# Barebone rack server, one unit high, two processors

**Who needs it**
- Integrators who fill data-centre racks. They add their own processors, heat sinks, memory, fans, drives, power supplies and 0.8 mm cover.
- Many start with one processor and add the second later.

**It must take**
- Two LGA 3647 processors of up to 205 W, with 12 DDR4 modules each. Each socket needs 800 to 1,330 N of clamp load.
- Eight 2.5-inch drives, 69.85 x 100.45 x 15 mm, swapped from the front while running. Their connectors take up to 30 N to mate.
- Two supplies, 68 x 40 x 225 mm, 800 W at 12 V, swapped from the rear. Either must run the server alone.
- Two expansion cards, with PCIe brackets of 120 and 79.2 mm.
- At the rear: five RJ45 jacks, one video socket, two USB sockets.

**It must fit**
- EIA-310 rack: 44.45 mm per unit, 450 mm between posts, fixings 465.1 mm apart.
- Bought slide rails: 2 mm inner members, each with four keyhole slots (4.8 mm wide, 7.6 mm entry) 180, 180 and 170 mm apart.
- Depth as shipped: at most 800 mm over everything.

**In use**
- Runs for years at 10 to 35 °C inlet, air from front to rear.
- At most 15 K air rise at 800 W, or at 500 W with one processor, with one fan failed. Our 40 x 40 x 56 mm fan moves 7.5 l/s in such a body.
- Drives released without tools, under 10 N of finger force.
- Shipped mass at most 9 kg; customers add up to 9 kg. The loaded floor must not touch the server below.
- Plastic housings: flame class V-0.

**Business**
- 200,000 a year.
- Metal and moulded parts: under $45 a set.
- We are a sheet-metal and plastics maker with a board line. We have no paint shop, and final assembly is by hand.

---

**What the brief comes down to**

- Height: 44.45 mm per unit. A 42.9 mm body leaves 1.55 mm to the next one.
- Air at 35 °C: 800 W / (1.145 kg/m³ x 1,005 J/kg K x 15 K) = 46 l/s. With one processor, 500 W needs 29 l/s.
- Current: 800 W / 12 V = 67 A through either supply connector.
- Weight on the rails: up to 18 kg, or 177 N.

## Design decisions

**1. Eight drives in two rows.** One row would need 8 x 69.85 = 559 mm, and the body is 434.6 mm wide. Drives on edge are 69.85 mm high, so they fail too. Flat, in two rows 20.6 mm apart, they fit. Five go below and three above. One vented blank covers the two cells left over, and the controls stand in the strip at the left, seen from the rear.

**2. Processors side by side.** One behind the other, the rear one would breathe used air: 205 W into half the flow (23 l/s) warms it by 7.7 K. Side by side, each processor with its twelve slots is 197 mm wide, and two fit between the walls.

**3. Supplies beside the board.** Behind a full-width board they would lengthen the 719 mm server by 170 mm, to 889 mm, over the 800 mm limit. So the board is cut away at the rear right, and both bays lie in the notch.

**4. Seven fan places.** Six fans give 45 l/s, 1 short of the need, and a seventh covers a failure. With one processor, four fans (30 l/s) and a spare should do, so blanks close two bays. The blanks end 5.3 mm below the cover, and air would run back over them, so each carries 6 mm of foam that the cover presses down. Fans and blanks drop over 3 mm pins. Each bay's two pins are staggered by 8 mm. In line, pins of the closest bays would be 4 mm apart and their 5.4 mm shoulders would overlap.

**5. A thin floor, and its price.** The pan is 1.0 mm galvanised steel with eleven panels embossed 0.5 mm high. Aluminium has a third of the stiffness. A 1.5 mm pan would add about 1.4 kg and use up the whole 0.5 mm above the upper carriers. The 1.0 mm pan avoids both, but sags too far under load. It must be made stiffer before release, so that the loaded floor stays clear of the server below: at least 1.8 / 1.55 = 1.16 times as stiff, and more for a margin. How is still to be worked out, because the panels already fill the 0.5 mm under the board tray, and a bar across the board would stand in the fans' air. The model still has the pan without this stiffening. Lighter sheet parts are 0.8 mm. Coil that comes galvanised needs no paint, which suits both the shop and the cost aim.

**6. One divider, used six times.** The same stamping guides carriers, locks their levers, supports the shelf and hooks the backplane. Some hooks stay idle at the left, but one die serves all six places.

**7. Drives that come out by hand.** A lever on each carrier has a toe that enters a window in the divider. Pushed near its end, about 50 mm from the pin, it works on a toe at most 7.6 mm from the pin, so about 5 N overcomes the 30 N connector over the last 2 to 3 mm. Up to there the carrier is pushed in by hand. A sprung button holds the lever shut. Its spring (0.4 mm wire, nine coils, 0.26 N/mm, compressed 11 mm) gives 2.9 N, and 3.5 N at full press, which takes about 4 N at the middle of the button's pad. A lip on the carrier stops against the floor or shelf, so a hard push does not reach the backplane.

**8. A board that slides in.** The rear ports reach into the rear wall, whose top edge folds 7 mm forward over most of them, so the board cannot drop straight into place. It is screwed to a tray, lowered 13 mm forward of its place, and slid back under four floor hooks. One wing screw locks it.

**9. Processor clamp.** Two spring leaves per socket, 9 x 2.5 mm over a 42 mm span, have a stiffness of 48EI/L³ = about 1,470 N/mm each if their ends can tilt. The screws as drawn clamp the ends, which can make them up to four times as stiff, so shoulder screws must replace them. Lifted 0.3 mm by the heat sink's nuts, the pair gives 880 N. Stress at the centre hole is 440 x 42 / 4 / 5.25 = 880 MPa, so they are hard 301 spring steel; the frame below is ordinary 304.

**10. Cards lying flat.** Even the 79.2 mm bracket cannot stand in a body 42.9 mm high. A riser board carries one level slot on each face. The board's own drive ports lie flat, with their tops at 16 mm, below the lower card at 23 mm. Upright they would reach 23 mm and leave no room for a plug.

**11. Rack face and rails.** Ears bent from the pan each carry a sprung latch and a captive M5 screw; the screws are 465.1 mm apart from side to side. Eight headed studs fit the rails' keyholes. Over the studs the body is 442 mm wide, inside the 450 mm opening.

## Making it

- **Pan, roof, cages, dividers, walls, blanks:** progressive stamping from coil. Each part keeps one thickness and an inside bend radius of one thickness. Threads in thin sheet get drawn collars or clinched nuts.
- **Studs, pins, posts:** cold heading, then zinc plating.
- **Carriers and levers:** injection moulding in glass-filled PA6 V0, because the rail beside each drive is only about 1.5 mm thick at its web.
- **Caps, blanks, guides, buttons:** injection moulding in PC-ABS V0, with 0.5° draft.
- **Heat sinks:** sawn from aluminium extrusion.
- **Films, pads, foam:** cut on steel-rule dies.
- **Boards:** our own board line.
- **Bought:** sockets, connectors, screws, rivets, standoffs, cables. The supply connectors are rated 80 A.

## Putting it together

1. Set studs, pins and standoffs in the pan.
2. Weld the dividers to roof and shelf, and lower the cage in. Add latch post, supply divider, supply cage and rear wall. Set 13 rivets and weld the divider tabs.
3. Fit rear blanks, ears, front panels and backplane.
4. Build up the system board on its tray, slide it in and lock it.
5. Fit fan guides, foam, fan blanks and cables.
6. Fit storage controller, dust cover and riser.
7. Slide in the carriers with levers open, then shut them.

## Check against the brief

| Target | Verdict |
|---|---|
| Two processors, 24 modules | Met for fit; modules end at 39.7 mm, under the cover at 42.1 mm |
| Clamp load 800 to 1,330 N | To be tested; 880 N calculated at 0.3 mm lift. The heat sink must keep the lift between 0.27 and 0.45 mm, and at the upper end the leaves reach about 1,330 MPa, above the yield of full-hard 301, about 965 MPa. So the lift must stay under 0.32 mm |
| Eight drives, front swap | Met for fit; swapping while running is missed until the data wiring is designed |
| Release without tools, under 10 N | Met by calculation for the button, about 4 N; the pull that parts the connector comes on top, to be tested |
| Two supplies of 68 x 40 mm | Met; at least 70.4 x 40.3 mm clear. The 225 mm units stand out about 40 mm at the rear |
| Either supply alone, 67 A | Connectors rated 80 A; board heating to be tested |
| Two cards, rear ports | Met for fit: brackets of 120 and 79.2 mm, five RJ45, one video, two USB |
| Rack and rails | Met; 42.9 mm high, fixings 465.1 mm apart |
| Depth at most 800 mm | Met; 719 mm including the card screw covers at the rear |
| 15 K rise, one fan failed | Missed on estimate: 45 l/s against 46 needed, less what runs back through the stopped fan. A stronger fan must be asked of the buyer. With one processor, 30 against 29, to be tested |
| Shipped mass at most 9 kg | Met, 7.5 kg |
| Loaded floor clear of the next server | Missed on estimate: about 1.8 mm sag under the processors at 16.5 kg, against 1.55 mm. To be tested with the stiffer pan |
| Housings V-0 | PC-ABS V0 and PA6-GF30 V0 specified; their rating at the front trim's 0.8 mm is to be confirmed |
| Parts under $45 | Not costed; galvanised coil, the common divider and one spring for carriers and ears serve it |
| Years at 10 to 35 °C | Not shown; ageing of foam, plastic catches and connectors to be worked out |
| 200,000 a year, assembled by hand | Open; assembly time and stations to be worked out |

Other weak spots:

- The riser is held down only by its connector until the cover is on.
- The fan guides, the centre baffle's foam and the side foam end 6.1 mm below the cover, so air can run back over them. They need foam up to the cover too.
- The dust cover lies loose. It and the riser need packing that holds them in transit.
- The boards carry only power and the management bus so far. Their fast data lanes, and the data cables to the backplane, are still to be designed.
- The lever draws a carrier in but does not push it out, so a straight pull has to part the connector. If that takes 10 N or more, the lever needs a face that pushes the carrier out.

design.py (build123d, millimetres) builds the pieces and their assembly, and ends with product, the parts list, where each made piece names the folder of its shop programs. Its other words: bodies: what moves as one, the first standing still; joins: how the copies of a body hold; joints: a tree, each at 0 in the pose drawn; springs: their two ends; cables: drawn only; order: each copy with the way it comes from, and how far; show: about six seconds of the product at work; yearly: how many are made in a year; spec: the ratings, loads, sizes and flows of such a product; tools: tool points with their payload. Part 1 of 3:

FILE: design.py
"""1U dual-socket rack server, barebone, cover off. The rear wall stands at y = 0, the drives face +y."""
from math import asin, atan2, degrees, hypot, radians, tan

from build123d import *


# Chassis
WIDTH, HEIGHT, LENGTH = 434.6, 42.9, 685
T, S = 1.0, 0.8  # heavy and light sheet
SIDE = WIDTH / 2 - T  # inner face of a side wall
DECK = HEIGHT - S  # level on which the cover lies
DRAFT = 0.5
M3, M3_CLEAR, CLINCH_HOLE, COLLAR_H = 3, 3.4, 4.2, 1.0
PANEL_H, PANEL_R = 0.5, 4
FLOOR_PANELS = [(xs, ys) for xs in ((-195, -62), (-50, 50), (62, 195)) for ys in ((205, 273), (285, 375), (387, 425))]
FLOOR_PANELS += [((-170, -30), (30, 190)), ((-2, 50), (30, 135))]
TRAY_HOOKS, HOOK_W, HOOK_L, HOOK_H = [(-56, 445), (150, 445), (-188, 165), (10, 170)], 8, 10, 2.75
TIE_BRIDGE, TIE_SIZE = (-48, 547), (14, 4, 2.5)
WALL_RIBS, RIB_SIZE = [(300, 29), (480, 29)], (170, 3, 1.4, 1)
COVER_SLOTS = [28, 202, 452]
RAIL_STUDS, STUD_Z = [110, 290, 470, 640], 19
RIVET_HOLE, RIVET_HEAD = 3.1, 4.5  # rivets lie flush with the pan's outside
ROOF_RIVETS, SUPPLY_RIVETS, CORNER_RIVET = [(600, 35.5), (670, 35.5)], [(60, 35.5), (165, 35.5)], (6.3, 12)
FOOT_RIVETS, REAR_RIVETS = [(66.2, 72), (66.2, 153)], [(x, 6.3) for x in (-180, -80, 5, 60)]

# Rack face: EIA-310, 1U
RACK_W, RACK_HOLES, RACK_Z = 482.6, 465.1, (5.6, 21.45)
EAR_IN, EAR_DEPTH, EAR_WALL, EAR_TRAVEL = 213, 21, 1.8, 2.2
EAR_SCREWS, EAR_SCREW_Z = [224, 234.5], 35
EAR_SPRING = (EAR_IN + EAR_WALL, 7)
RACK_COLLAR_H, RACK_SCREW_L, RACK_NECK = 1.2, 16, 5

# Drive cage and carriers: 2.5-inch drives to SFF-8201
BAY_PITCH, ROW_PITCH = 80, 20.6
DIVIDERS = [210 - BAY_PITCH * i for i in range(6)]
BAYS = [(x - BAY_PITCH / 2, T + ROW_PITCH * row) for row, n in ((0, 5), (1, 3)) for x in DIVIDERS[:n]]
CAGE_REAR, CAGE_LAP, DIVIDER_TABS, TAB_L, TAB_SLOT = 572, 656, [595, 660], 12, 12.6
SHELF_TOP, SHELF_TABS = T + ROW_PITCH, [-165, -143, -87, -63]
ROOF_DIMPLES = [(x + dx, y) for x, _ in BAYS[:3] for dx in (-16, 16) for y in (618, 656)]
ROOF_NOTCHES, DIMPLE = [-157, -104, -79, 1, 27, 86, 111, 190], (4, 0.4)
DRIVE_W, DRIVE_REAR, DRIVE_HOLES, DRIVE_Z = 69.85, -110, (14, 90.6), 2.1
CARRIER_W, CARRIER_H, CARRIER_WALL, FACE, POCKET = 78.6, 19.2, 1.8, 7, -8
LEVER_AT, BUTTON_AT, PIVOT_D, HUB_H, LEVER_T, BUTTON_T = (34, 1.5), (-21.5, -4.2), 2.5, 15, 3.2, 2.5
TOE, TOE_STOP, BUTTON_HEEL, CATCH_Y, CATCH_PLAY = (7.6, -5.2), -6.8, (-6, -2.4), -2.5, 0.3
RAIL_END = CAGE_REAR - LENGTH + 0.5
LEVER_SPRING_X, BUTTON_SPRING_X, PEG_D = 22, -31, 3.8
SPRING_D, SPRING_WIRE, SPRING_L, SPRING_FREE = 5, 0.4, 9, 20
MEDIA_X, CONTROL_X, CONTROL_Z, CONTROL_W = DIVIDERS[4], -201.2, (T + DECK) / 2, 23.2
PANEL_PLUG, BEZEL_WALL = (11, 0), 1.4
MEDIA_L, CONTROL_L = 2 * BAY_PITCH - S - 0.3, DECK - T - 0.3
PANEL_BACK, PANEL_USB, PANEL_SCREW, PANEL_LEDS, PANEL_SWITCH, SWITCH_TRAVEL = -10, -10, 1.5, 8, 14, 0.25

# Backplane
BACKPLANE_T, BACKPLANE_Z, BACKPLANE_LIFT, HOOK_Z = 2, 3, 3, 28
BACKPLANE_PORTS = [(-43, 10, 0), (137, 18.5, -90)]
BACKPLANE_POWER, RECEPTACLE = (197, 19), (-4.8, DRIVE_Z + 3.5)  # SFF-8482, placed to SFF-8223
BACKPLANE_VENT, RETAINER_AT, RETAINER_T = (19.8, 23), (117, 558), 3
RETAINER_REACH = CAGE_REAR - BACKPLANE_T - 0.4 - RETAINER_AT[1]

# Fan row
FAN_BAYS, FAN_PINS = [-169.5, -118.5, -61, -4, 71.5, 128, 180], [(-23.5, 479), (23.5, 487)]
PIN_D, PIN_HEAD, PIN_GRIP, PIN_SHOULDER, PIN_H, SHORT_PIN_H, FAN_H = 3, 4.4, 0.08, 0.8, 37, 9, 35
BAFFLE_AT, BAFFLE, BAFFLE_PIN, GUIDE, GUIDE_PIN = (33, 498.9), (32, 18, 25), (0, 3.5), (12.5, 9, FAN_H), (-2, 0)
FAN_GUIDES = [(FAN_BAYS[i] + FAN_PINS[1][0] - GUIDE_PIN[0], FAN_PINS[1][1]) for i in (1, 2, 4)]
GUIDE_LUG, BAFFLE_LUG = (0, 6.1), (13, -10.6)  # screwed from below
TALL_PINS = [(x + dx, y) for x in FAN_BAYS for dx, y in FAN_PINS]
TALL_PINS += [(-194, 537), (199, 527), (BAFFLE_AT[0], BAFFLE_AT[1] + BAFFLE_PIN[1])]
SHORT_PINS = [(-145, 513.5), (92, 513.5), (-31, 548)]
POST_AT, POST_H, POST_T, POST_LEG, FOAM_T, BLANK_FOAM_T = (33, 526), 31, 2, 10, 10, 6

# Supply bays, for units of 68 x 40
SUPPLY_LEFT, SUPPLY_MID, SUPPLY_L, SUPPLY_TABS = 71.5, 143.5, 192, [48, 116]
SUPPLY_LANCES, LANCE_W, LANCE_L, LANCE_Z = [51, 146], 9, 4.2, 38
SUPPLY_CATCH = ((14, 24), (28, 36))
SUPPLY_DIMPLES, SUPPLY_RECESS = [(139, 185), (176, 185)], (157.5, 185.5)

# Rear wall and ports
REAR_LOW, REAR_STEP, REAR_GAP, PORT_Z, PORT_H = 20, -13, -130, 4.5, 12.6
QUAD_X, JACK_PITCH, MANAGE_X, VIDEO_AT, USB_X, LAMP_AT = -6.4, 14.5, -50.3, (43.5, 10.5), -110, (-122, 8)
NIC_AT, NIC_SCREW, SERIAL_AT, SERIAL_SCREW = (-165.5, 10.3), (-204, 10.3), (-84, 10.3), (-69, 10.3)
SLOT3_AT, SLOT3_SCREW, NIC_GUIDE = (19.5, 29), (61, 34), (-205, 108)

# System board
BOARD_Z, BOARD_T, BOARD_SLIDE = 4, 2, 13
TOP = BOARD_Z + BOARD_T
BOARD_OUTLINE = [(-135, 14), (67.5, 14), (67.5, 184), (210, 184), (210, 463), (-210, 463), (-210, 123), (-135, 123)]
BOARD_SCREWS = [(-69, 456), (116, 456), (-139, 268), (137, 269), (-204, 129), (-125, 36)]
SPARE_HOLES, SHROUD_SCREW, WING_SCREW = [(57, 30), (60, 201)], (92, 222), (-16, 138)
GUIDE_SCREWS, CONTROLLER_POSTS = [(-39, 263), (30, 263)], [(-65, 169), (31, 169)]
BOARD_NUTS = BOARD_SCREWS + SPARE_HOLES + GUIDE_SCREWS + CONTROLLER_POSTS + [SHROUD_SCREW]
CPUS, SOCKET = [(-100, 329), (100, 329)], (60, 82, 5)  # LGA 3647
BOLSTER, BOLSTER_T, BACKPLATE_T, FILM_T = (78, 104), 1.5, 1.5, 0.25
BOLSTER_Z = TOP + FILM_T
BOLSTER_TOP = BOLSTER_Z + BOLSTER_T
BOLSTER_SCREWS = [(0, 47), (-22, -46.5), (22, -46.5)]
LEAF_X, LEAF_SPAN, LEAF_W = 35, 21, 9
LEAF_T, LEAF_GAP = 2.5, 0.5
LEAF_SCREWS = [(x, y) for x in (-LEAF_X, LEAF_X) for y in (-LEAF_SPAN, LEAF_SPAN)]
PLATE_SCREWS, PLATE_COLLAR_H, COLLAR_HOLE = BOLSTER_SCREWS + LEAF_SCREWS, 1.3, 4.8
GUIDE_POSTS, CORNER_STUDS = [(-34, 46), (34, -46)], [(34, 46), (-34, -46)]
DIMM_Y, DIMM_FIRST, DIMM_PITCH, DIMM_L, DIMM_W, DIMM_PIVOT, DIMM_OPEN = 351, 48.2, 9.4, 142, 6.2, (69, 3.5), 30  # DDR4, 133.35 long
BLACK_DIMMS, CREAM_DIMMS = ([x + s * (DIMM_FIRST + DIMM_PITCH * k) for x, _ in CPUS for s in (-1, 1) for k in range(first, 6, 2)] for first in (0, 1))
RISER_SOCKETS, RISER_SOCKET_L, RISER_KEY = [(-96.2, 131.5), (45, 131.5)], 173, 2
SHORT_SOCKET, SHORT_SOCKET_L = (57, 95), 86
SUPPLY_SOCKETS = [(104, 189), (175, 189)]
SAS_PORTS, SAS = [(-198, 202), (-198, 146), (-178, 146)], (17.5, 8, 17)  # they lie flat, under the card in slot 1
INNER_USB, CELL_AT, POWER_HEADER, PANEL_HEADER = (152, 256), (28.5, 128), (200, 232), (-187, 250)
CHIPSET, CHIPSET_PINS, CHIPSET_SINK, CHIPSET_FINS = (-139, 185), [(-22, -21), (22, 21)], (54, 52), (30, 8, 2.65)
SINK_BASE, PAD_T, PUSH_GRIP, PUSH_HOLE, SINK_WIRE, SINK_L, SINK_FREE = 2, 0.5, 7, 3.2, 0.6, 8, 13

# Storage controller
CONTROLLER_Z, CONTROLLER_T, CONTROLLER = 18, 1.6, ((-71, 38), (161, 257))
RAID_CHIP, RAID_PINS = (-21, 222), [(x, y) for x in (-17.5, 17.5) for y in (-17, 17)]
RAID_SINK_YS, RAID_PITCH = (-32, 25), 3.5
MEZZANINE = (-21, 195)
CONTROLLER_PORTS = [(-71, 229), (-71, 247.5)]

# Riser: PCIe brackets 120 and 79.2 x 18.42
BRACKET_W, BRACKET_TAB, TAB_SCREW = 18.42, 11, 6.5
SLOT1, SLOT2 = (-203, 0, 31), (-24, 6, 29.5)  # outer face of the screw tab, outer face of the flange, height
RISER_X, RISER_T, RISER_SEAT, SPINE_X = -97, 1.6, 9.5, -103
RISER_SCREWS, CARD_KEY, SLOT_KEY = [(38, 33), (205, 33)], 59.05, 14.5  # PCIe: the key from the bracket's face, and from the slot's end
RISER_SLOTS = [(slot[1] + S + CARD_KEY - SLOT_KEY + length / 2, z, length) for slot, z, length in ((SLOT1, 24, 89), (SLOT2, 36.4, 56))]
GRIP = ((-119.5, -94), (29, 240))

CUT = Mode.SUBTRACT
SIDES = (-1, 1)


def swing_to_wall(point, pivot, wall):
    """Degrees until a point of a lever meets a wall behind it."""
    return degrees(asin((pivot[1] - wall) / hypot(*point)) - atan2(-point[1], abs(point[0])))


LEVER_OPEN, BUTTON_PRESS = swing_to_wall(TOE, LEVER_AT, TOE_STOP), swing_to_wall(BUTTON_HEEL, BUTTON_AT, POCKET)


# Features that many pieces share
def about(middle, size):
    return middle - size / 2, middle + size / 2


def offsets(centres, points):
    return [(x + dx, y + dy) for x, y in centres for dx, dy in points]


def rect(us, vs, r=0, mode=Mode.ADD):
    with Locations((sum(us) / 2, sum(vs) / 2)):
        w, h = abs(us[1] - us[0]), abs(vs[1] - vs[0])
        RectangleRounded(w, h, r, mode=mode) if r else Rectangle(w, h, mode=mode)


def outline(points, r=0, mode=Mode.ADD):
    face = Face(Wire.make_polygon(points))
    face = face if face.normal_at().Z > 0 else Face(Wire.make_polygon(points[::-1]))
    add(face.fillet_2d(r, face.vertices()) if r else face, mode=mode)


def rounds(points, d, mode=Mode.ADD):
    with Locations(*points):
        Circle(d / 2, mode=mode)


def grid(centre, size, pitch, count, mode=Mode.ADD):
    with Locations(centre), GridLocations(*pitch, *count):
        Rectangle(*size, mode=mode)


def block(xs, ys, zs, mode=Mode.ADD):
    with Locations((min(xs), min(ys), min(zs))):
        Box(*(abs(b - a) for a, b in (xs, ys, zs)), align=Align.MIN, mode=mode)


def rod(d, zs, points=((0, 0),), plane=Plane.XY, mode=Mode.ADD):
    with BuildSketch(plane.offset(zs[0])) as ends:
        rounds(points, d)
    extrude(ends.sketch, zs[1] - zs[0], dir=plane.z_dir, mode=mode)


def bent(plane, corners, span, t=S):
    """Sheet along a mid-thickness line, bent to an inside radius of one thickness."""
    with BuildSketch(plane.offset(span[0])) as section:
        with BuildLine():
            FilletPolyline(*corners, radius=1.5 * t)
        trace(line_width=t)
    extrude(section.sketch, span[1] - span[0], dir=plane.z_dir)


def emboss(face, length, width, r, h, t):
    """A flat top h above the face, with walls at 45 degrees."""
    for drop, mode in ((0, Mode.ADD), (t, CUT)):
        with BuildSketch(face.offset(-drop)) as foot:
            RectangleRounded(length + 2 * h, width + 2 * h, r + h) if r else Circle(length / 2 + h)
        extrude(foot.sketch, h, taper=45, mode=mode)


def collar(face, t=S, d=M3, h=COLLAR_H):
    """An extruded and tapped hole."""
    rod(d + t, (0, h), plane=face)
    rod(d, (-t, h), plane=face, mode=CUT)


def turned(profile):
    with BuildPart() as piece:
        with BuildSketch(Plane.XZ):
            outline(profile)
        revolve(axis=Axis.Z)
    return piece.part


# Chassis
LUG_SCREWS = offsets(FAN_GUIDES, [GUIDE_LUG]) + offsets([BAFFLE_AT], [BAFFLE_LUG])


def rivet_seats():
    """Planes on the pan's outside that face inward."""
    walls = ((-1, ROOF_RIVETS + [CORNER_RIVET]), (1, ROOF_RIVETS + SUPPLY_RIVETS))
    return [Plane((s * WIDTH / 2, *at), z_dir=(-s, 0, 0)) for s, some in walls for at in some] + [Plane((*at, 0)) for at in FOOT_RIVETS + REAR_RIVETS]


def make_pan():
    wall = SIDE + T / 2
    with BuildPart() as pan:
        bent(Plane.ZX, [(HEIGHT, -wall), (T / 2, -wall), (T / 2, wall), (HEIGHT, wall)], (0, LENGTH - 2 * T), T)
        block((-EAR_IN, EAR_IN), (LENGTH - 2 * T, LENGTH), (0, T))
        for s in SIDES:
            bent(Plane.XY, [(s * wall, LENGTH - 5), (s * wall, LENGTH - T / 2), (s * RACK_W / 2, LENGTH - T / 2)], (3, HEIGHT), T)
            block((s * 230.5, s * 239), (LENGTH - T, LENGTH), (0, RACK_Z[0] + 3.2), CUT)
            collar(Plane((s * RACK_HOLES / 2, LENGTH, RACK_Z[1]), z_dir=(0, 1, 0)), T, 5, RACK_COLLAR_H)
            with Locations(*[Plane((s * x, LENGTH - T, EAR_SCREW_Z), z_dir=(0, -1, 0)) for x in EAR_SCREWS]):
                CounterSinkHole(1.2, 1.9, depth=T, counter_sink_angle=90)
            for at in WALL_RIBS:
                emboss(Plane((s * SIDE, *at), x_dir=(0, 1, 0), z_dir=(-s, 0, 0)), *RIB_SIZE, T)
            with BuildSketch(Plane.YZ.offset(s * wall)):
                for y in COVER_SLOTS:
                    outline([(y, 45), (y, 35), (y + 13, 35), (y + 13, 39), (y + 6, 39), (y + 6, 45)], 1)
                rounds([(y, STUD_Z) for y in RAIL_STUDS], 3.1)
                rect(*SUPPLY_CATCH, 1) if s > 0 else rounds([(158, 9), (207, 9)], 4.5)
            extrude(amount=T, both=True, mode=CUT)
        with Locations(*[-seat for seat in rivet_seats()]):
            CounterSinkHole(RIVET_HOLE / 2, RIVET_HEAD / 2, depth=T, counter_sink_angle=90)
        with Locations(*[-Plane((*at, 0)) for at in LUG_SCREWS]):
            CounterSinkHole(1.2, 1.9, depth=T, counter_sink_angle=90)
        for xs, ys in FLOOR_PANELS:
            emboss(Plane((sum(xs) / 2, sum(ys) / 2, T)), xs[1] - xs[0], ys[1] - ys[0], PANEL_R, PANEL_H, T)
        with BuildSketch():
            rounds(TALL_PINS + SHORT_PINS, PIN_HEAD - PIN_GRIP)
            rounds([WING_SCREW, RETAINER_AT, NIC_GUIDE], CLINCH_HOLE)
            with Locations(*[(x, y) for x in DIVIDERS for y in DIVIDER_TABS], *[(SUPPLY_MID, y) for y in SUPPLY_TABS]):
                Rectangle(T, TAB_SLOT)
            with Locations(*[(SUPPLY_MID + 9, y) for y in (23, 94, 163)]):
                RectangleRounded(12, 20, 2)
            with Locations(*TRAY_HOOKS):
                Rectangle(HOOK_W, HOOK_L)
            rect(about(TIE_BRIDGE[0], TIE_SIZE[0]), about(TIE_BRIDGE[1], TIE_SIZE[1]))
            rect(about(CONTROL_X, 9), (LENGTH - 8.5, LENGTH + CATCH_Y))
        extrude(amount=T, mode=CUT)
        for x, y in TRAY_HOOKS:
            root, tip = y - HOOK_L / 2, y + HOOK_L / 2 - 1
            with BuildSketch(Plane.YZ.offset(x)):
                outline([(root, 0), (root + HOOK_H, HOOK_H), (tip, HOOK_H), (tip, HOOK_H + T), (root + HOOK_H, HOOK_H + T), (root, T)])
            extrude(amount=HOOK_W / 2, both=True)
        (a, b), rise = about(TIE_BRIDGE[0], TIE_SIZE[0]), TIE_SIZE[2]
        with BuildSketch(Plane.XZ.offset(-TIE_BRIDGE[1])):
            under = [(a, 0), (a + rise, rise), (b - rise, rise), (b, 0)]
            outline(under + [(x, z + T) for x, z in under[::-1]])
        extrude(amount=TIE_SIZE[1] / 2, both=True)
    return pan.part


STUD_HEAD = [(1.5, 0), (2.25, 0), (2.25, 2.2), (3.5, 2.2), (3.5, 3.4), (3.2, 3.7), (0, 3.7)]


def make_rail_stud():
    return turned([(0, -1.6), (2.1, -1.6), (2.1, -T), (1.5, -T), *STUD_HEAD])


def clinch_pin(d, head, h, t):
    """Its knurled foot is pressed into the sheet up to a shoulder, which holds it square."""
    rim, top = head / 2 + 0.5, t + PIN_SHOULDER
    return turned([(0, 0), (head / 2, 0), (head / 2, t), (rim, t), (rim, top), (d / 2, top), (d / 2, h - 1), (d / 2 - 0.5, h), (0, h)])


def make_fan_pin():
    return clinch_pin(PIN_D, PIN_HEAD, PIN_H, T)


def make_short_pin():
    return clinch_pin(PIN_D, PIN_HEAD, SHORT_PIN_H, T)


def make_roof():
    wall, level = SIDE - S / 2, HEIGHT - S / 2
    with BuildPart() as roof:
        bent(Plane.ZX, [(30, -wall), (level, -wall), (level, wall), (30, wall)], (588, LENGTH - 4))
        block((-EAR_IN, EAR_IN), (LENGTH - 4, LENGTH), (DECK, HEIGHT))
        bent(Plane.YZ, [(589, level), (585, level), (585 - S / tan(radians(30)), level - S), (570, level - S)], (-203, 203))
        with BuildSketch(Plane.XY.offset(DECK - S)):
            for xs in [about(x, 4) for x in ROOF_NOTCHES] + [(-210, -180), (141, 166)]:
                outline([(xs[0] - 3, 568), (xs[1] + 3, 568), (xs[1], 579), (xs[0], 579)], 1)
            rect(about(CONTROL_X, 9), (LENGTH - 8.5, LENGTH + CATCH_Y))
            rounds([(-202, 624), (206, 678)], 3)
        extrude(amount=2 * S, mode=CUT)
        rod(M3_CLEAR, (-SIDE, SIDE), ROOF_RIVETS, Plane.YZ, CUT)
        for x, y in ROOF_DIMPLES:
            emboss(Plane((x, y, DECK), z_dir=(0, 0, -1)), DIMPLE[0], DIMPLE[0], 0, DIMPLE[1], S)
    return roof.part


def make_drive_divider():
    hook = CAGE_REAR - BACKPLANE_T - 0.35
    with BuildPart() as divider:
        with BuildSketch(Plane.YZ):
            rect((CAGE_REAR, LENGTH), (T, 39))
            for y in DIVIDER_TABS:
                rect(about(y, TAB_L), (0.1, T))
            for z in (BACKPLANE_Z, HOOK_Z):
                outline([(CAGE_REAR, z - 2), (CAGE_REAR, z), (hook, z), (hook, z + 2), (hook - 0.7, z + 2.7), (hook - 2.5, z + 2.7), (hook - 2.5, z - 2)])
            rect((CAGE_REAR, CAGE_LAP), (SHELF_TOP - S - 0.1, SHELF_TOP), mode=CUT)
            for row in (0, 1):
                rect((LENGTH - 8.5, LENGTH + CATCH_Y), about(T + ROW_PITCH * row + CARRIER_H / 2, 9), mode=CUT)
        extrude(amount=S / 2, both=True)
        bent(Plane.ZX, [(38, 0), (DECK - S / 2, 0), (DECK - S / 2, -10)], (592, LENGTH - 10))
    return divider.part


def make_shelf():
    with BuildPart() as shelf:
        with BuildSketch():
            rect((DIVIDERS[-1] - 3, DIVIDERS[0] + 3), (CAGE_REAR, LENGTH), 1)
            for x in SHELF_TABS:
                rect(about(x, 9), (CAGE_REAR - 7, CAGE_REAR + 5), 2)
            for x in DIVIDERS:
                rect(about(x, T), (CAGE_LAP, LENGTH), mode=CUT)
            rect((DIVIDERS[-1] - 4, DIVIDERS[-1]), (LENGTH - 20, LENGTH), mode=CUT)
        extrude(amount=S)
    return shelf.part


def make_latch_post():
    with BuildPart() as post:
        low, high = POST_T / 2, POST_H - POST_T / 2
        bent(Plane.YZ, [(POST_LEG + 14, low), (POST_LEG, low), (POST_LEG, high), (-6, high)], (-9.5, 9.5), POST_T)
        rod(PIN_HEAD - PIN_GRIP, (POST_H - POST_T, POST_H), mode=CUT)
    return post.part

def make_supply_cage():
    wall, level, right = SUPPLY_LEFT + S / 2, DECK - S / 2, SIDE - S / 2
    with BuildPart() as cage:
        with BuildSketch(Plane.XY.offset(DECK - S)):
            outline([(75, 35), (118, 35), (118, 0), (144.5, 0), (144.5, 35), (190, 35), (190, 0), (SIDE - 2, 0), (SIDE - 2, 182),
                     (205, 184), (201, SUPPLY_L), (75, SUPPLY_L)], 1.5)
        extrude(amount=S)
        bent(Plane.ZX, [(30, wall), (level, wall), (level, 80)], (37, SUPPLY_L - 2))
        bent(Plane.ZX, [(30, right), (level, right), (level, 210)], (45, 178))
        bent(Plane.ZX, [(10, wall), (T + S / 2, wall), (T + S / 2, 61.5)], (60, 165))
        with BuildSketch(Plane.YZ.offset(SUPPLY_LEFT)):
            outline([(0, T), (59, T), (59, 3.4), (166, 3.4), (166, T), (178, T), (178, 9), (SUPPLY_L - 2, 9), (SUPPLY_L - 2, 39), (0, 39)])
        extrude(amount=S)
        for y in SUPPLY_LANCES:  # rests for a second riser
            block(about(wall, S), about(y, LANCE_W), (LANCE_Z - LANCE_L, LANCE_Z), CUT)
            block((wall - LANCE_L, wall), about(y, LANCE_W), about(LANCE_Z, S))
        block((SUPPLY_LEFT, 75), (153, 165), (35, DECK), CUT)
        rod(M3_CLEAR, (SIDE - S, SIDE), SUPPLY_RIVETS, Plane.YZ, CUT)
        rod(M3_CLEAR, (T, T + S), FOOT_RIVETS, mode=CUT)
        with BuildSketch(Plane.XY.offset(DECK - S)):
            rect((144.5, 189), (61, 101), 1)
            outline([(144.5, 133), (189, 133), (189, 175), (182, 175), (182, 178), (135, 178), (135, 167), (144.5, 167)], 1)
            rect((85, 115), (180, 184), 0.5)
            rounds([(92, 53), (195, 124)], 6)
            for y in SUPPLY_TABS:
                rect(about(SUPPLY_MID, T), about(y, TAB_SLOT))
        extrude(amount=S, mode=CUT)
        emboss(Plane((*SUPPLY_RECESS, DECK - S), x_dir=(1, 0, 0), z_dir=(0, 0, -1)), 26, 7, 1, DIMPLE[1], S)
        for x, y in SUPPLY_DIMPLES:
            emboss(Plane((x, y, DECK - S), z_dir=(0, 0, -1)), DIMPLE[0], DIMPLE[0], 0, DIMPLE[1], S)
    return cage.part


def make_supply_divider():
    with BuildPart() as divider:
        with BuildSketch(Plane.YZ):
            rect((0, 176), (T, DECK - S), 1)
            for y in SUPPLY_TABS:
                rect(about(y, TAB_L), (0.1, DECK))
            rect(*SUPPLY_CATCH, 1, CUT)
        extrude(amount=S / 2, both=True)
    return divider.part


def make_rear_wall():
    left, right, mid = -SIDE + S / 2, SUPPLY_LEFT - S / 2, S / 2
    with BuildPart() as wall:
        bent(Plane.YZ, [(11, T + mid), (mid, T + mid), (mid, 10)], (left + 2, right - 2))
        block(about(REAR_GAP, 10), (0, 11), (0, 3.4), CUT)
        block((left + 2, right - 2), (0, S), (5, REAR_LOW - 2.5))
        block((left + 2, -99), (0, S), (5, REAR_LOW))
        bent(Plane.YZ, [(mid, 10), (mid, REAR_LOW - mid), (7, REAR_LOW - mid)], (-98, REAR_STEP - 1))
        bent(Plane.YZ, [(mid, 10), (mid, DECK - mid), (7, DECK - mid)], (REAR_STEP, right - 2))
        bent(Plane.XY, [(left + 5, mid), (left, mid), (left, 11)], (4, REAR_LOW))
        bent(Plane.XY, [(right - 5, mid), (right, mid), (right, 11)], (4, 39))
        with BuildSketch(Plane.XZ):
            for x, w in ((QUAD_X, 4 * JACK_PITCH + 1), (MANAGE_X, JACK_PITCH + 1), (USB_X, 14.5)):
                rect(about(x, w + 0.8), about(PORT_Z + PORT_H / 2, PORT_H + 0.7))
            rect(about(VIDEO_AT[0], 17.6), about(VIDEO_AT[1], 9.4), 2)
            rounds([(VIDEO_AT[0] + s * 12.5, VIDEO_AT[1]) for s in SIDES], 5.2)
            rect(about(NIC_AT[0], 56), about(NIC_AT[1], 12), 1.5)
            rect(about(SERIAL_AT[0], 19), about(SERIAL_AT[1], 10), 1.5)
            rect(about(SLOT3_AT[0], 57), about(SLOT3_AT[1], 12), 1)
            rounds([NIC_SCREW, SLOT3_SCREW, LAMP_AT], M3_CLEAR)
            grid((SLOT3_AT[0] + 1, 20.2), (1.8, 1.8), (4, 1), (16, 1))
            grid((64, 10.3), (2.2, 2.2), (4, 4), (2, 3))
            grid((-211, 10.3), (2.2, 2.2), (4, 4), (1, 3))
        extrude(amount=-S, mode=CUT)
        with BuildSketch(Plane.XY.offset(DECK)):
            grid((SLOT3_AT[0] + 1, 0.6), (1.8, 3.8), (4, 1), (16, 1))
        extrude(amount=-2.5, mode=CUT)
        rod(M3_CLEAR, (-SIDE, S - SIDE), [CORNER_RIVET], Plane.YZ, CUT)
        rod(M3_CLEAR, (T, T + S), REAR_RIVETS, mode=CUT)
        collar(Plane((SERIAL_SCREW[0], S, SERIAL_SCREW[1]), z_dir=(0, 1, 0)))
    return wall.part


def vents(centre, columns):
    grid(centre, (4.3, 2.6), (5.5, 3.8), (columns, 2), CUT)


def make_nic_blank():
    screw = NIC_SCREW[0] - NIC_AT[0]
    with BuildPart() as blank:
        with BuildSketch():
            rect((screw - 4.5, 31), (-7, 7), 1.5)
        extrude(amount=S)
        emboss(Plane.XY.offset(S), 52, 8, 1, S, S)
        collar(Plane((screw, 0, 0), z_dir=(0, 0, -1)))
    return blank.part


def make_serial_blank():
    screw = SERIAL_SCREW[0] - SERIAL_AT[0]
    with BuildPart() as blank:
        with BuildSketch():
            rect((-11.5, screw + 4), (-6.5, 6.5), 1.5)
            grid((0, 0), (2.6, 2), (4.4, 3.3), (4, 3), CUT)
            rounds([(screw, 0)], M3_CLEAR, CUT)
        extrude(amount=S)
    return blank.part


def make_third_slot_blank():
    screw = SLOT3_SCREW[0] - SLOT3_AT[0], SLOT3_SCREW[1] - SLOT3_AT[1]
    with BuildPart() as blank:
        with BuildSketch():
            rect((-31, screw[0] + 5), (-7.5, 10), 1.5)
            vents((0, 0), 9)
        extrude(amount=S)
        collar(Plane((*screw, 0), z_dir=(0, 0, -1)))
    return blank.part


def make_nic_guide():
    with BuildPart() as guide:
        with BuildSketch():
            rect((-6, 12), (-9, 9), 1)
            rounds([(0, 0)], M3_CLEAR, CUT)
        extrude(amount=2)
        with BuildSketch(Plane.XY.offset(2)):
            outline([(-5.5, 6.5), (6, 6.5), (6, -8.5), (8, -8.5), (8, 8.5), (-5.5, 8.5)])
        extrude(amount=6, taper=DRAFT)
    return guide.part


# Front
def ear_cap(s):
    """s is the side of the chassis; the latch slides toward the middle."""
    inner, outer, step, w = s * EAR_IN, s * RACK_W / 2, s * (SIDE + 2), EAR_WALL
    with BuildPart() as cap:
        for inset, mode in ((0, Mode.ADD), (w, CUT)):
            for x, depth in ((inner, 15), (step, EAR_DEPTH)):
                with BuildSketch(Plane.ZX):
                    rect((inset, HEIGHT - inset), (x + s * inset, outer - s * inset), 2.5 - inset)
                extrude(amount=depth - inset, taper=DRAFT, mode=mode)
        with BuildSketch(Plane.XZ.offset(w - EAR_DEPTH)):
            rounds([(s * x, EAR_SCREW_Z) for x in EAR_SCREWS], 4.4)
        extrude(amount=EAR_DEPTH - w, taper=DRAFT)
        rod(1.8, (0, 7.5), [(EAR_SCREW_Z, s * x) for x in EAR_SCREWS], Plane.ZX, CUT)
        with BuildSketch(Plane.XZ.offset(w - 15)):  # seat of the latch spring
            rect((inner + s * 1, inner + s * 4.5), (RACK_Z[0] + 2.7, RACK_Z[0] + 4))
        extrude(amount=10, taper=DRAFT)
        with BuildSketch(Plane.XZ.offset(-EAR_DEPTH)):
            rounds([(s * RACK_HOLES / 2, RACK_Z[1])], 8)
            rect((s * (233.5 - EAR_TRAVEL), s * 237), about(RACK_Z[0], 6))
        extrude(amount=w, mode=CUT)
    return cap.part


def make_left_ear_cap():
    return ear_cap(-1)


def make_right_ear_cap():
    return ear_cap(1)


def make_ear_latch():
    seat, front = EAR_SPRING[0] + SPRING_L, EAR_DEPTH - EAR_WALL - 0.2
    with BuildPart() as latch:
        with BuildSketch():
            outline([(233.5, -9), (235.5, -9), (238.7, -4), (238.7, -3.2), (237, -3.2), (237, EAR_DEPTH + 1), (233.5, EAR_DEPTH + 1)])
            rect((seat, 239), (0.2, 2.4))
            rect((seat, seat + 2.2), (0.2, 10.5))
            rect((229, 239), (front - 2, front))
        extrude(amount=2.8, both=True)
        rod(PEG_D, (seat - 2, seat), [(EAR_SPRING[1], 0)], Plane.YZ)
    return latch.part


def make_front_trim():
    with BuildPart() as trim:
        with BuildSketch():
            rect((DIVIDERS[-1] + 0.6, EAR_IN - 0.3), (0, FACE - 1))
            rect((-6, 30), (0, 12), 3)
        extrude(amount=2 * S)
        block((DIVIDERS[-1] + 2, EAR_IN - 0.3), (-8, 0), (0, S))
    return trim.part


def bezel_slits(length):
    """They free each tongue up to the front wall."""
    with BuildPart() as slits:
        with BuildSketch():
            grid((0, 0), (3, 2.5), (length - 2.6, 8.5), (2, 2))
        extrude(amount=FACE - BEZEL_WALL, taper=DRAFT)
    return slits.part


def bezel(length, width):
    """A shell that snaps into the cage's mouth by a barbed tongue at each end."""
    end, wall, catch = length / 2, BEZEL_WALL, CATCH_Y - CATCH_PLAY
    with BuildPart() as shell:
        for inset, mode in ((0, Mode.ADD), (wall, CUT)):
            with BuildSketch():
                RectangleRounded(length - 2 * inset, width - 2 * inset, 2 - inset)
            extrude(amount=FACE - inset, taper=DRAFT, mode=mode)
        for s in SIDES:
            with BuildSketch(Plane.XZ):
                outline([(s * x, z) for x, z in ((end, 0), (end, catch), (end + 0.7, catch), (end + 0.7, catch - 0.8), (end - 0.2, -8), (end - 1.1, -8), (end - wall, 0))])
            extrude(amount=3, both=True)
        add(bezel_slits(length), mode=CUT)
    return shell.part


def make_media_blank():
    with BuildPart() as blank:
        add(bezel(MEDIA_L, CARRIER_H))
        with BuildSketch(Plane.XY.offset(FACE)):
            grid((0, 0), (4.4, 3.4), (5.8, 4.8), (26, 3))
        extrude(amount=-2, mode=CUT)
    return blank.part


def make_control_bezel():
    with BuildPart() as panel:
        add(bezel(CONTROL_L, CONTROL_W))
        with BuildSketch():  # lips that bear on floor and roof when a plug is pushed in
            grid((0, 0), (2, 3.5), (CONTROL_L - 0.2, 15), (2, 2))
        extrude(amount=2)
        root = Plane((PANEL_SCREW, 0, FACE - 1), x_dir=(1, 0, 0), z_dir=(0, 0, -1))
        with BuildSketch(root):
            Circle(2.4)
        extrude(amount=FACE - 1 - PANEL_BACK, taper=DRAFT)
        for size, depth in (((7.8, 1.4), FACE - 1 - PANEL_BACK), ((1.2, CONTROL_W - 1.6), FACE - 1)):  # ribs of the boss
            with BuildSketch(root):
                Rectangle(*size)
            extrude(amount=depth, taper=DRAFT)
        rod(1.8, (PANEL_BACK, PANEL_BACK + 6), [(PANEL_SCREW, 0)], mode=CUT)
        with BuildSketch(Plane.XY.offset(FACE)):
            rect(about(PANEL_USB, 14.9), about(0, PORT_H + 0.4))
            rounds([(PANEL_LEDS, 5.5 * k) for k in (-1, 0, 1)], 3.3)
            rounds([(PANEL_SWITCH, 0)], 5.4)
        extrude(amount=-2, mode=CUT)
    return panel.part


def make_control_board():
    with BuildPart() as board:
        with BuildSketch():
            RectangleRounded(37, 19, 1)
            rounds([(PANEL_SCREW, 0)], 2.4, CUT)
        extrude(amount=1.6)
    return board.part


def carrier_pocket():
    """The room for lever and button, with the vents behind it."""
    with BuildPart() as pocket:
        for xs, floor in (((-42, -14), POCKET), ((-12.5, 42), POCKET), ((-16, -10), FACE - LEVER_T - 0.4)):
            with BuildSketch(Plane.XZ.offset(-FACE)):
                rect(xs, (CARRIER_WALL, CARRIER_H - CARRIER_WALL))
            extrude(amount=FACE - floor, taper=DRAFT)
        with BuildSketch(Plane.XZ.offset(-POCKET)):
            grid((4, CARRIER_H / 2), (4.6, 13), (6, 1), (5, 1))
            grid((-22, CARRIER_H / 2), (3, 13), (1, 1), (1, 1))
            grid((29.5, CARRIER_H / 2), (4.6, 13), (1, 1), (1, 1))
        extrude(amount=2)
        rod(PEG_D, (POCKET, POCKET + 2), [(CARRIER_H / 2, x) for x in (LEVER_SPRING_X, BUTTON_SPRING_X)], Plane.ZX, CUT)
        block((36.5, 43), (POCKET, TOE_STOP), (0, CARRIER_H), CUT)  # stop of the open lever
    return pocket.part


def carrier_channel(s):
    """The hollow of a rail, with countersinks for the drive's M3 screws. The neighbour's toe passes along the left one."""
    floor = s * (CARRIER_W / 2 - 2.6)
    with BuildPart() as channel:
        block((floor, s * CARRIER_W / 2), (RAIL_END, POCKET - 2 * (s > 0)), (CARRIER_WALL, CARRIER_H - CARRIER_WALL))
        for y in DRIVE_HOLES:
            with BuildSketch(Plane((floor, DRIVE_REAR + y, DRIVE_Z + 3), z_dir=(-s, 0, 0))):
                Circle(2.8)
            extrude(amount=2.8 - M3_CLEAR / 2, taper=45)
            rod(M3_CLEAR, (s * DRIVE_W / 2, floor), [(DRIVE_REAR + y, DRIVE_Z + 3)], Plane.YZ)
    return channel.part


def make_carrier():
    out, inside, rear, back = CARRIER_W / 2, DRIVE_W / 2 + 0.15, RAIL_END, POCKET - 1.5
    with BuildPart() as carrier:
        with BuildSketch():
            outline([(-out, rear), (-inside, rear), (-inside, back), (inside, back), (inside, rear), (out, rear), (out, FACE), (-out, FACE)])
        extrude(amount=CARRIER_H, taper=DRAFT)
        block((-30, 30), (0, FACE), (-T, 0))  # stops on the edge of floor or shelf, so that no push reaches the backplane
        add([carrier_pocket(), carrier_channel(-1), carrier_channel(1)], mode=CUT)
        rod(PIVOT_D - 0.02, (0, CARRIER_H), [LEVER_AT, BUTTON_AT], mode=CUT)
    return carrier.part


def hub(radius):
    """Completes the upper half of a lever with its drafted hub and bore, and mirrors it."""
    with BuildSketch() as boss:
        Circle(radius)
    extrude(boss.sketch, HUB_H / 2, taper=DRAFT)
    with BuildSketch(Plane((0, 0, HUB_H / 2), z_dir=(0, 0, -1))) as bore:
        Circle(PIVOT_D / 2 + 0.17)
    extrude(bore.sketch, HUB_H / 2, taper=DRAFT, mode=CUT)
    mirror(about=Plane.XY)


def make_carrier_lever():
    seat, front, catch = POCKET + SPRING_L - LEVER_AT[1], FACE - LEVER_AT[1], CATCH_Y - CATCH_PLAY - LEVER_AT[1]
    with BuildPart() as lever:
        with BuildSketch():
            outline([(0, seat), (0, seat + LEVER_T), (-15, seat + LEVER_T), (-20, front), (-53, front), (-53, 2), (-56.8, 2), (-56.8, 0.8), (-56, 0),
                     (-50.8, 0), (-50.8, front - LEVER_T), (-21, front - LEVER_T), (-16, seat)])
            outline([(-1, 0), (-1, -3), (2.5, -6.4), (5, -6.4), TOE, (TOE[0], catch), (4.9, catch), (3.4, -1)])
        extrude(amount=7, taper=DRAFT)
        with BuildSketch(Plane.XZ):
            rect((-58, 8), (-3.5, 3.5))
            rect((-58, -2), (-5.5, 5.5))
            rounds([(-40, 0)], 13.6)
        extrude(amount=10, both=True, mode=Mode.INTERSECT)
        hub(4.2)
        rod(PEG_D, (seat - 2, seat + 1), [(0, LEVER_SPRING_X - LEVER_AT[0])], Plane.ZX)
    return lever.part


def make_carrier_button():
    seat, front, wall, web = POCKET + SPRING_L - BUTTON_AT[1], FACE - BUTTON_AT[1], POCKET - BUTTON_AT[1], -1.8 - BUTTON_T
    with BuildPart() as button:
        with BuildSketch():
            outline([(0, 2), (-1.8, 3.6), (-1.8, 7.9), (-0.1, 7.9), (-0.1, 8.4), (-1.8, front), (-14, front), (-14, front - BUTTON_T), (web, front - BUTTON_T),
                     (web, seat + 2), (-13, seat + 2), (-13, seat), (web, seat), (web, 0.5), (BUTTON_HEEL[0], -1), BUTTON_HEEL, (0, -1.4),
                     (4.2, wall), (5.6, wall), (5.6, wall + 1.4)])
        extrude(amount=HUB_H / 2, taper=DRAFT)
        hub(3)
        rod(PEG_D, (seat - 2, seat + 1), [(0, BUTTON_SPRING_X - BUTTON_AT[0])], Plane.ZX)
    return button.part


def coil(wire, length):
    with BuildPart() as spring:
        rod(SPRING_D, (0, length))
        rod(SPRING_D - 2 * wire, (0, length), mode=CUT)
    return spring.part


def make_spring():
    return coil(SPRING_WIRE, SPRING_L)


def make_sink_spring():
    return coil(SINK_WIRE, SINK_L)


# Backplane and fan row
def make_backplane():
    low, high, right = SHELF_TOP - 1, 38, DIVIDERS[0] + 4  # the last divider's hooks hold its end
    with BuildPart() as board:
        with BuildSketch():
            outline([(-195, BACKPLANE_Z), (right, BACKPLANE_Z), (right, high), (-25, high), (-25, low), (-195, low)], 1)
            for x in SHELF_TABS:
                rect(about(x, 10), (low - BACKPLANE_LIFT, low + 2), 1, CUT)
            for xs in ((-10, 26), (70, 113), (148, 187)):
                rect(xs, BACKPLANE_VENT, 1, CUT)
            for x, width in zip(DIVIDERS, (2.4, 2.4, 1.2)):  # the narrow slot locates the board sideways
                rect(about(x, width), (HOOK_Z - 2.8 - BACKPLANE_LIFT, HOOK_Z + 0.4), 0.5, CUT)
            rect((-130, -120), (12, 15.5), 1, CUT)
        extrude(amount=BACKPLANE_T)
    return board.part


def make_backplane_retainer():
    reach = RETAINER_REACH
    with BuildPart() as retainer:
        with BuildSketch():
            outline([(-9, -5), (20, -5), (26, 0), (26, 8), (21, 8), (19, 2), (5, 2), (4, 4.5), (-4.5, 4.5), (-4.5, reach), (-9, reach)], 1)
            rounds([(0, 0)], M3_CLEAR, CUT)
        extrude(amount=RETAINER_T)
        with BuildSketch(Plane.XY.offset(RETAINER_T)):
            rect((-8.7, -4.8), (0, reach - 0.1))
        extrude(amount=26, taper=DRAFT)
        with BuildSketch(Plane.XY.offset(RETAINER_T)):
            rect((5, 19), (-4.5, -2.5))
            rect((22.5, 25), (0.5, 7))
        extrude(amount=2)
        block((-8.2, -5.3), (reach - 1, reach + 2.2), (BACKPLANE_VENT[0] - BOARD_Z + 0.4, BACKPLANE_VENT[1] - BOARD_Z - 0.5))
    return retainer.part


def tower(size, pin, lug):
    """A hollow baffle that drops over a pin; a screw through the floor holds its lug."""
    wall = 1.3
    with BuildPart() as baffle:
        for inset, mode in ((0, Mode.ADD), (wall, CUT)):
            with BuildSketch():
                RectangleRounded(size[0] - 2 * inset, size[1] - 2 * inset, 1.9 - inset)
            extrude(amount=size[2] - inset - (0 if mode == Mode.ADD else 1.7), taper=DRAFT, mode=mode)
        with BuildSketch():
            rounds([lug], 4.8)
        extrude(amount=6.5, taper=DRAFT)
        rod(1.8, (0, 6.5), [lug], mode=CUT)
        rod(M3_CLEAR, (0, size[2]), [pin], mode=CUT)
    return baffle.part


def make_fan_guide():
    return tower(GUIDE, GUIDE_PIN, GUIDE_LUG)


def make_centre_baffle():
    with BuildPart() as baffle:
        add(tower(BAFFLE, BAFFLE_PIN, BAFFLE_LUG))
        with BuildSketch(Plane.XZ):
            outline([(-10, 0), (10, 0), (8, 11), (-8, 11)])
        extrude(amount=BAFFLE[1], mode=CUT)
    return baffle.part


def make_baffle_foam():
    with BuildPart() as foam:
        with BuildSketch():
            RectangleRounded(BAFFLE[0], BAFFLE[1], 1)
            rect((-9, 9), (0, BAFFLE[1]), 1, CUT)
        extrude(amount=FOAM_T)
    return foam.part


def make_side_foam():
    with BuildPart() as foam:
        with BuildSketch():
            RectangleRounded(24, FAN_H, 1)
        extrude(amount=FOAM_T)
    return foam.part


def make_floor_strip():
    with BuildPart() as strip:
        with BuildSketch():
            RectangleRounded(SHORT_PINS[1][0] - SHORT_PINS[0][0] - 6, 11, 1)
        extrude(amount=1.5)
    return strip.part


def fan_blank_top():
    (left, near), (right, far) = FAN_PINS
    rounds(FAN_PINS, 7)
    outline([(left + 2, near - 1), (right, near - 1), (right + 2, near + 2), (right + 2, far), (13, far), (10, far + 3.5), (-8, far + 3.5), (-11, far), (left + 4, far)])


def make_blank_foam():  # the cover presses it down
    with BuildPart() as foam:
        with BuildSketch():
            fan_blank_top()
            rounds(FAN_PINS, PIN_D + 0.6, CUT)
        extrude(amount=BLANK_FOAM_T)
    return foam.part


def make_fan_blank():
    (left, near), (right, far) = FAN_PINS
    with BuildPart() as blank:
        with BuildSketch(Plane.XY.offset(FAN_H)):
            fan_blank_top()
        extrude(amount=-1.5)
        with BuildSketch(Plane((0, 0, FAN_H - 1.5), x_dir=(-1, 0, 0), z_dir=(0, 0, -1))):
            rounds([(-x, y) for x, y in FAN_PINS], 7)
            outline([(-left, near - 1), (-right, near - 1), (-right - 1, near + 0.5), (-right - 1, far), (-right + 1, far), (-right + 1, near + 1), (-left, near + 1)])
        extrude(amount=FAN_H - 1.5, taper=DRAFT)
        with BuildSketch():
            rounds(FAN_PINS, 4.3)
        extrude(amount=FAN_H - 3, taper=DRAFT, mode=CUT)
        rod(PIN_D + 0.6, (0, FAN_H), FAN_PINS, mode=CUT)
    return blank.part

# System board and what stands on it
def make_board_tray():
    with BuildPart() as tray:
        with BuildSketch():
            outline([(-134, 16), (66, 16), (66, 44), (60, 44), (60, 170), (66, 170), (66, 185), (209, 185), (209, 462), (-209, 462), (-209, 124), (-134, 124)], 2)
            rounds(BOARD_NUTS, CLINCH_HOLE, CUT)
            with Locations(*CPUS):
                RectangleRounded(BOLSTER[0] + 4, BOLSTER[1] + 4, 4, mode=CUT)
            for x, y in TRAY_HOOKS:
                rect(about(x, HOOK_W + 0.6), (y - HOOK_L / 2 - BOARD_SLIDE - 1, y - 1), 1, CUT)
            rect(about(WING_SCREW[0], 6), (WING_SCREW[1] - BOARD_SLIDE - 3, WING_SCREW[1] + 3), 2, CUT)
        extrude(amount=T)
    return tray.part


def make_system_board():
    with BuildPart() as board:
        with BuildSketch():
            outline(BOARD_OUTLINE, 1)
            rounds(BOARD_NUTS + [WING_SCREW], M3_CLEAR, CUT)
            rounds(offsets(CPUS, PLATE_SCREWS), COLLAR_HOLE, CUT)
            rounds(offsets([CHIPSET], CHIPSET_PINS), PUSH_HOLE, CUT)
        extrude(amount=BOARD_T)
    return board.part


def socket_frame(t):
    with BuildPart() as frame:
        with BuildSketch():
            RectangleRounded(*BOLSTER, 4)
            RectangleRounded(SOCKET[0] + 1, SOCKET[1] + 1, 1, mode=CUT)
            rect((-15, 15), (-BOLSTER[1], 0), mode=CUT)
            rounds(PLATE_SCREWS, M3_CLEAR, CUT)
        extrude(amount=t)
    return frame.part


def make_bolster():
    with BuildPart() as bolster:
        add(socket_frame(BOLSTER_T))
        rod(5 - PIN_GRIP, (0, BOLSTER_T), GUIDE_POSTS, mode=CUT)
        rod(4, (0, BOLSTER_T), CORNER_STUDS, mode=CUT)
    return bolster.part


def make_bolster_film():  # it keeps the bolster off the processor's supply copper
    return socket_frame(FILM_T)


def make_load_leaf():
    with BuildPart() as leaf:
        with BuildSketch():
            RectangleRounded(LEAF_W, 2 * LEAF_SPAN + 10, 2)
            rounds([(0, s * LEAF_SPAN) for s in SIDES], M3_CLEAR, CUT)
            rounds([(0, 0)], 3.96, CUT)
        extrude(amount=LEAF_T)
    return leaf.part


def make_guide_post():
    return clinch_pin(4, 5, 20, BOLSTER_T)


def backing(t, hole):
    with BuildPart() as plate:
        with BuildSketch():
            RectangleRounded(BOLSTER[0] + 3, BOLSTER[1] + 2, 4)
            RectangleRounded(24, 30, 4, mode=CUT)
            rounds(PLATE_SCREWS, hole, CUT)
        extrude(amount=t)
    return plate.part


def make_backplate():
    with BuildPart() as plate:
        add(backing(BACKPLATE_T, M3))
        for x, y in PLATE_SCREWS:
            collar(Plane((x, y, BACKPLATE_T)), BACKPLATE_T, M3, PLATE_COLLAR_H)
    return plate.part


def make_backplate_film():
    return backing(FILM_T, COLLAR_HOLE)


def make_dust_cover():
    corners, floor, rib = GUIDE_POSTS + CORNER_STUDS, 1.5, 1.5
    arms = [Location((x * 0.72, y * 0.72), degrees(atan2(y, x))) for x, y in corners]
    with BuildPart() as cover:
        with BuildSketch():
            RectangleRounded(SOCKET[0] - 2, SOCKET[1] + 2, 2)
            RectangleRounded(81, 14, 5)
            with Locations(*arms):
                RectangleRounded(43, 11, 5)
        extrude(amount=floor)
        for place, length, width, h in [(arm, 42.6, 10.6, 13) for arm in arms] + [(Location(), 80.6, 13.6, 18)]:
            with BuildSketch(Plane(place).offset(floor)):
                RectangleRounded(length, width, 5)
            extrude(amount=h, taper=DRAFT)
            with BuildSketch(Plane(place * Pos(0, 0, floor + h) * Rot(180, 0, 0))):
                RectangleRounded(length - 2 * rib, width - 2 * rib, 5 - rib)
            extrude(amount=h, taper=DRAFT, mode=CUT)
        with BuildSketch(Plane.XY.offset(floor)):
            for x in (-25, -6, 6, 25):
                rect(about(x, rib), (-6, 6))
        extrude(amount=16, taper=DRAFT)
        with BuildSketch(Plane.XY.offset(floor)):
            for arm in arms:
                with Locations(arm * Pos(-26.7, 0)):
                    Rectangle(12.6, rib)
        extrude(amount=12, taper=DRAFT)
        rod(4.8, (0, floor), corners, mode=CUT)
        rod(5, (0, floor), [(s * LEAF_X, 0) for s in SIDES], mode=CUT)
    return cover.part


def make_power_shroud():
    wall = 1.5
    with BuildPart() as shroud:
        with BuildSketch():
            rect((-11, 6), (-6, 4), 2)
            rounds([(0, 0)], M3_CLEAR, CUT)
        extrude(amount=2)
        for i, mode in ((0, Mode.ADD), (wall, CUT)):
            with BuildSketch():
                outline([(5 + i, -24 + i), (89 - i, -24 + i), (89 - i, -2 - i / 2), (82 - i / 2, 5 - i), (5 + i, 5 - i)], 2 - i)
            extrude(amount=13 - i, taper=DRAFT, mode=mode)
    return shroud.part


def chipset_fins():
    return [(CHIPSET_FINS[2] * k, CHIPSET_FINS[1]) for k in range(-10, 11)]


def raid_fins():
    places = [RAID_PITCH * k for k in range(-7, 15)]
    return [(x, 13 if abs(x) < 12 else 8) for x in places if (x, RAID_PINS[0][1]) not in RAID_PINS]


def sink_section(fins):
    """Fins 1 thick on a flat base; each fin is (x, height)."""
    teeth = [p for x, h in fins for p in ((x - 0.5, SINK_BASE), (x - 0.5, SINK_BASE + h), (x + 0.5, SINK_BASE + h), (x + 0.5, SINK_BASE))]
    return [(teeth[0][0], 0), *teeth[1:-1], (teeth[-1][0], 0)]


def sink(fins, ys, pins):
    with BuildPart() as piece:
        with BuildSketch(Plane.XZ.offset(-ys[1])):
            outline(sink_section(fins))
        extrude(amount=ys[1] - ys[0])
        rod(PUSH_HOLE, (0, SINK_BASE), pins, mode=CUT)
    return piece.part


def make_chipset_sink():
    with BuildPart() as piece:
        add(sink(chipset_fins(), about(0, CHIPSET_SINK[1]), CHIPSET_PINS))
        for s in SIDES:
            block(about(0, CHIPSET_SINK[0]), (s * CHIPSET_FINS[0] / 2, s * CHIPSET_SINK[1]), (SINK_BASE, 20), CUT)
    return piece.part


def make_controller_sink():
    return sink(raid_fins(), RAID_SINK_YS, RAID_PINS)


def die_cut(length, width, t, r=1):
    with BuildPart() as piece:
        with BuildSketch():
            RectangleRounded(length, width, r)
        extrude(amount=t)
    return piece.part


def make_thermal_pad():
    return die_cut(22, 22, PAD_T)


def make_sink_tape():
    return die_cut(CHIPSET_SINK[0], 6, FILM_T)


def make_pull_tab():
    return die_cut(14, 21, 0.5, 2)


def make_controller_board():
    with BuildPart() as board:
        with BuildSketch():
            rect(*CONTROLLER, 2)
            rounds(CONTROLLER_POSTS, M3_CLEAR, CUT)
            rounds(offsets([RAID_CHIP], RAID_PINS), PUSH_HOLE, CUT)
        extrude(amount=CONTROLLER_T)
    return board.part


def guide_windows():
    with BuildPart() as windows:
        with BuildSketch(Plane.ZX.offset(267.5)):
            for xs in ((-44, -32), (-27, -8), (-2, 15), (21, 34)):
                rect((8, 20), xs, 1)
                rect((23, 28), xs, 1)
        extrude(amount=4)
    return windows.part


def make_controller_guide():
    with BuildPart() as guide:
        with BuildSketch():
            rect((-48, 38), (252, 271), 1)
            rounds(GUIDE_SCREWS, M3_CLEAR, CUT)
        extrude(amount=2)
        with BuildSketch(Plane.XY.offset(2)):
            rect((-47.8, 37.8), (268, 270.8))
            for x in (-46.4, -29.5, -5, 18, 36.4):
                rect(about(x, 2.8), (263, 269))
        extrude(amount=30, taper=DRAFT)
        with BuildSketch(Plane.XY.offset(2)):  # ledges under the controller's edge
            for x in (-29.5, 18):
                rect(about(x, 2.2), (252.5, 264))
        extrude(amount=CONTROLLER_Z - TOP - 2, taper=DRAFT)
        add(guide_windows(), mode=CUT)
    return guide.part
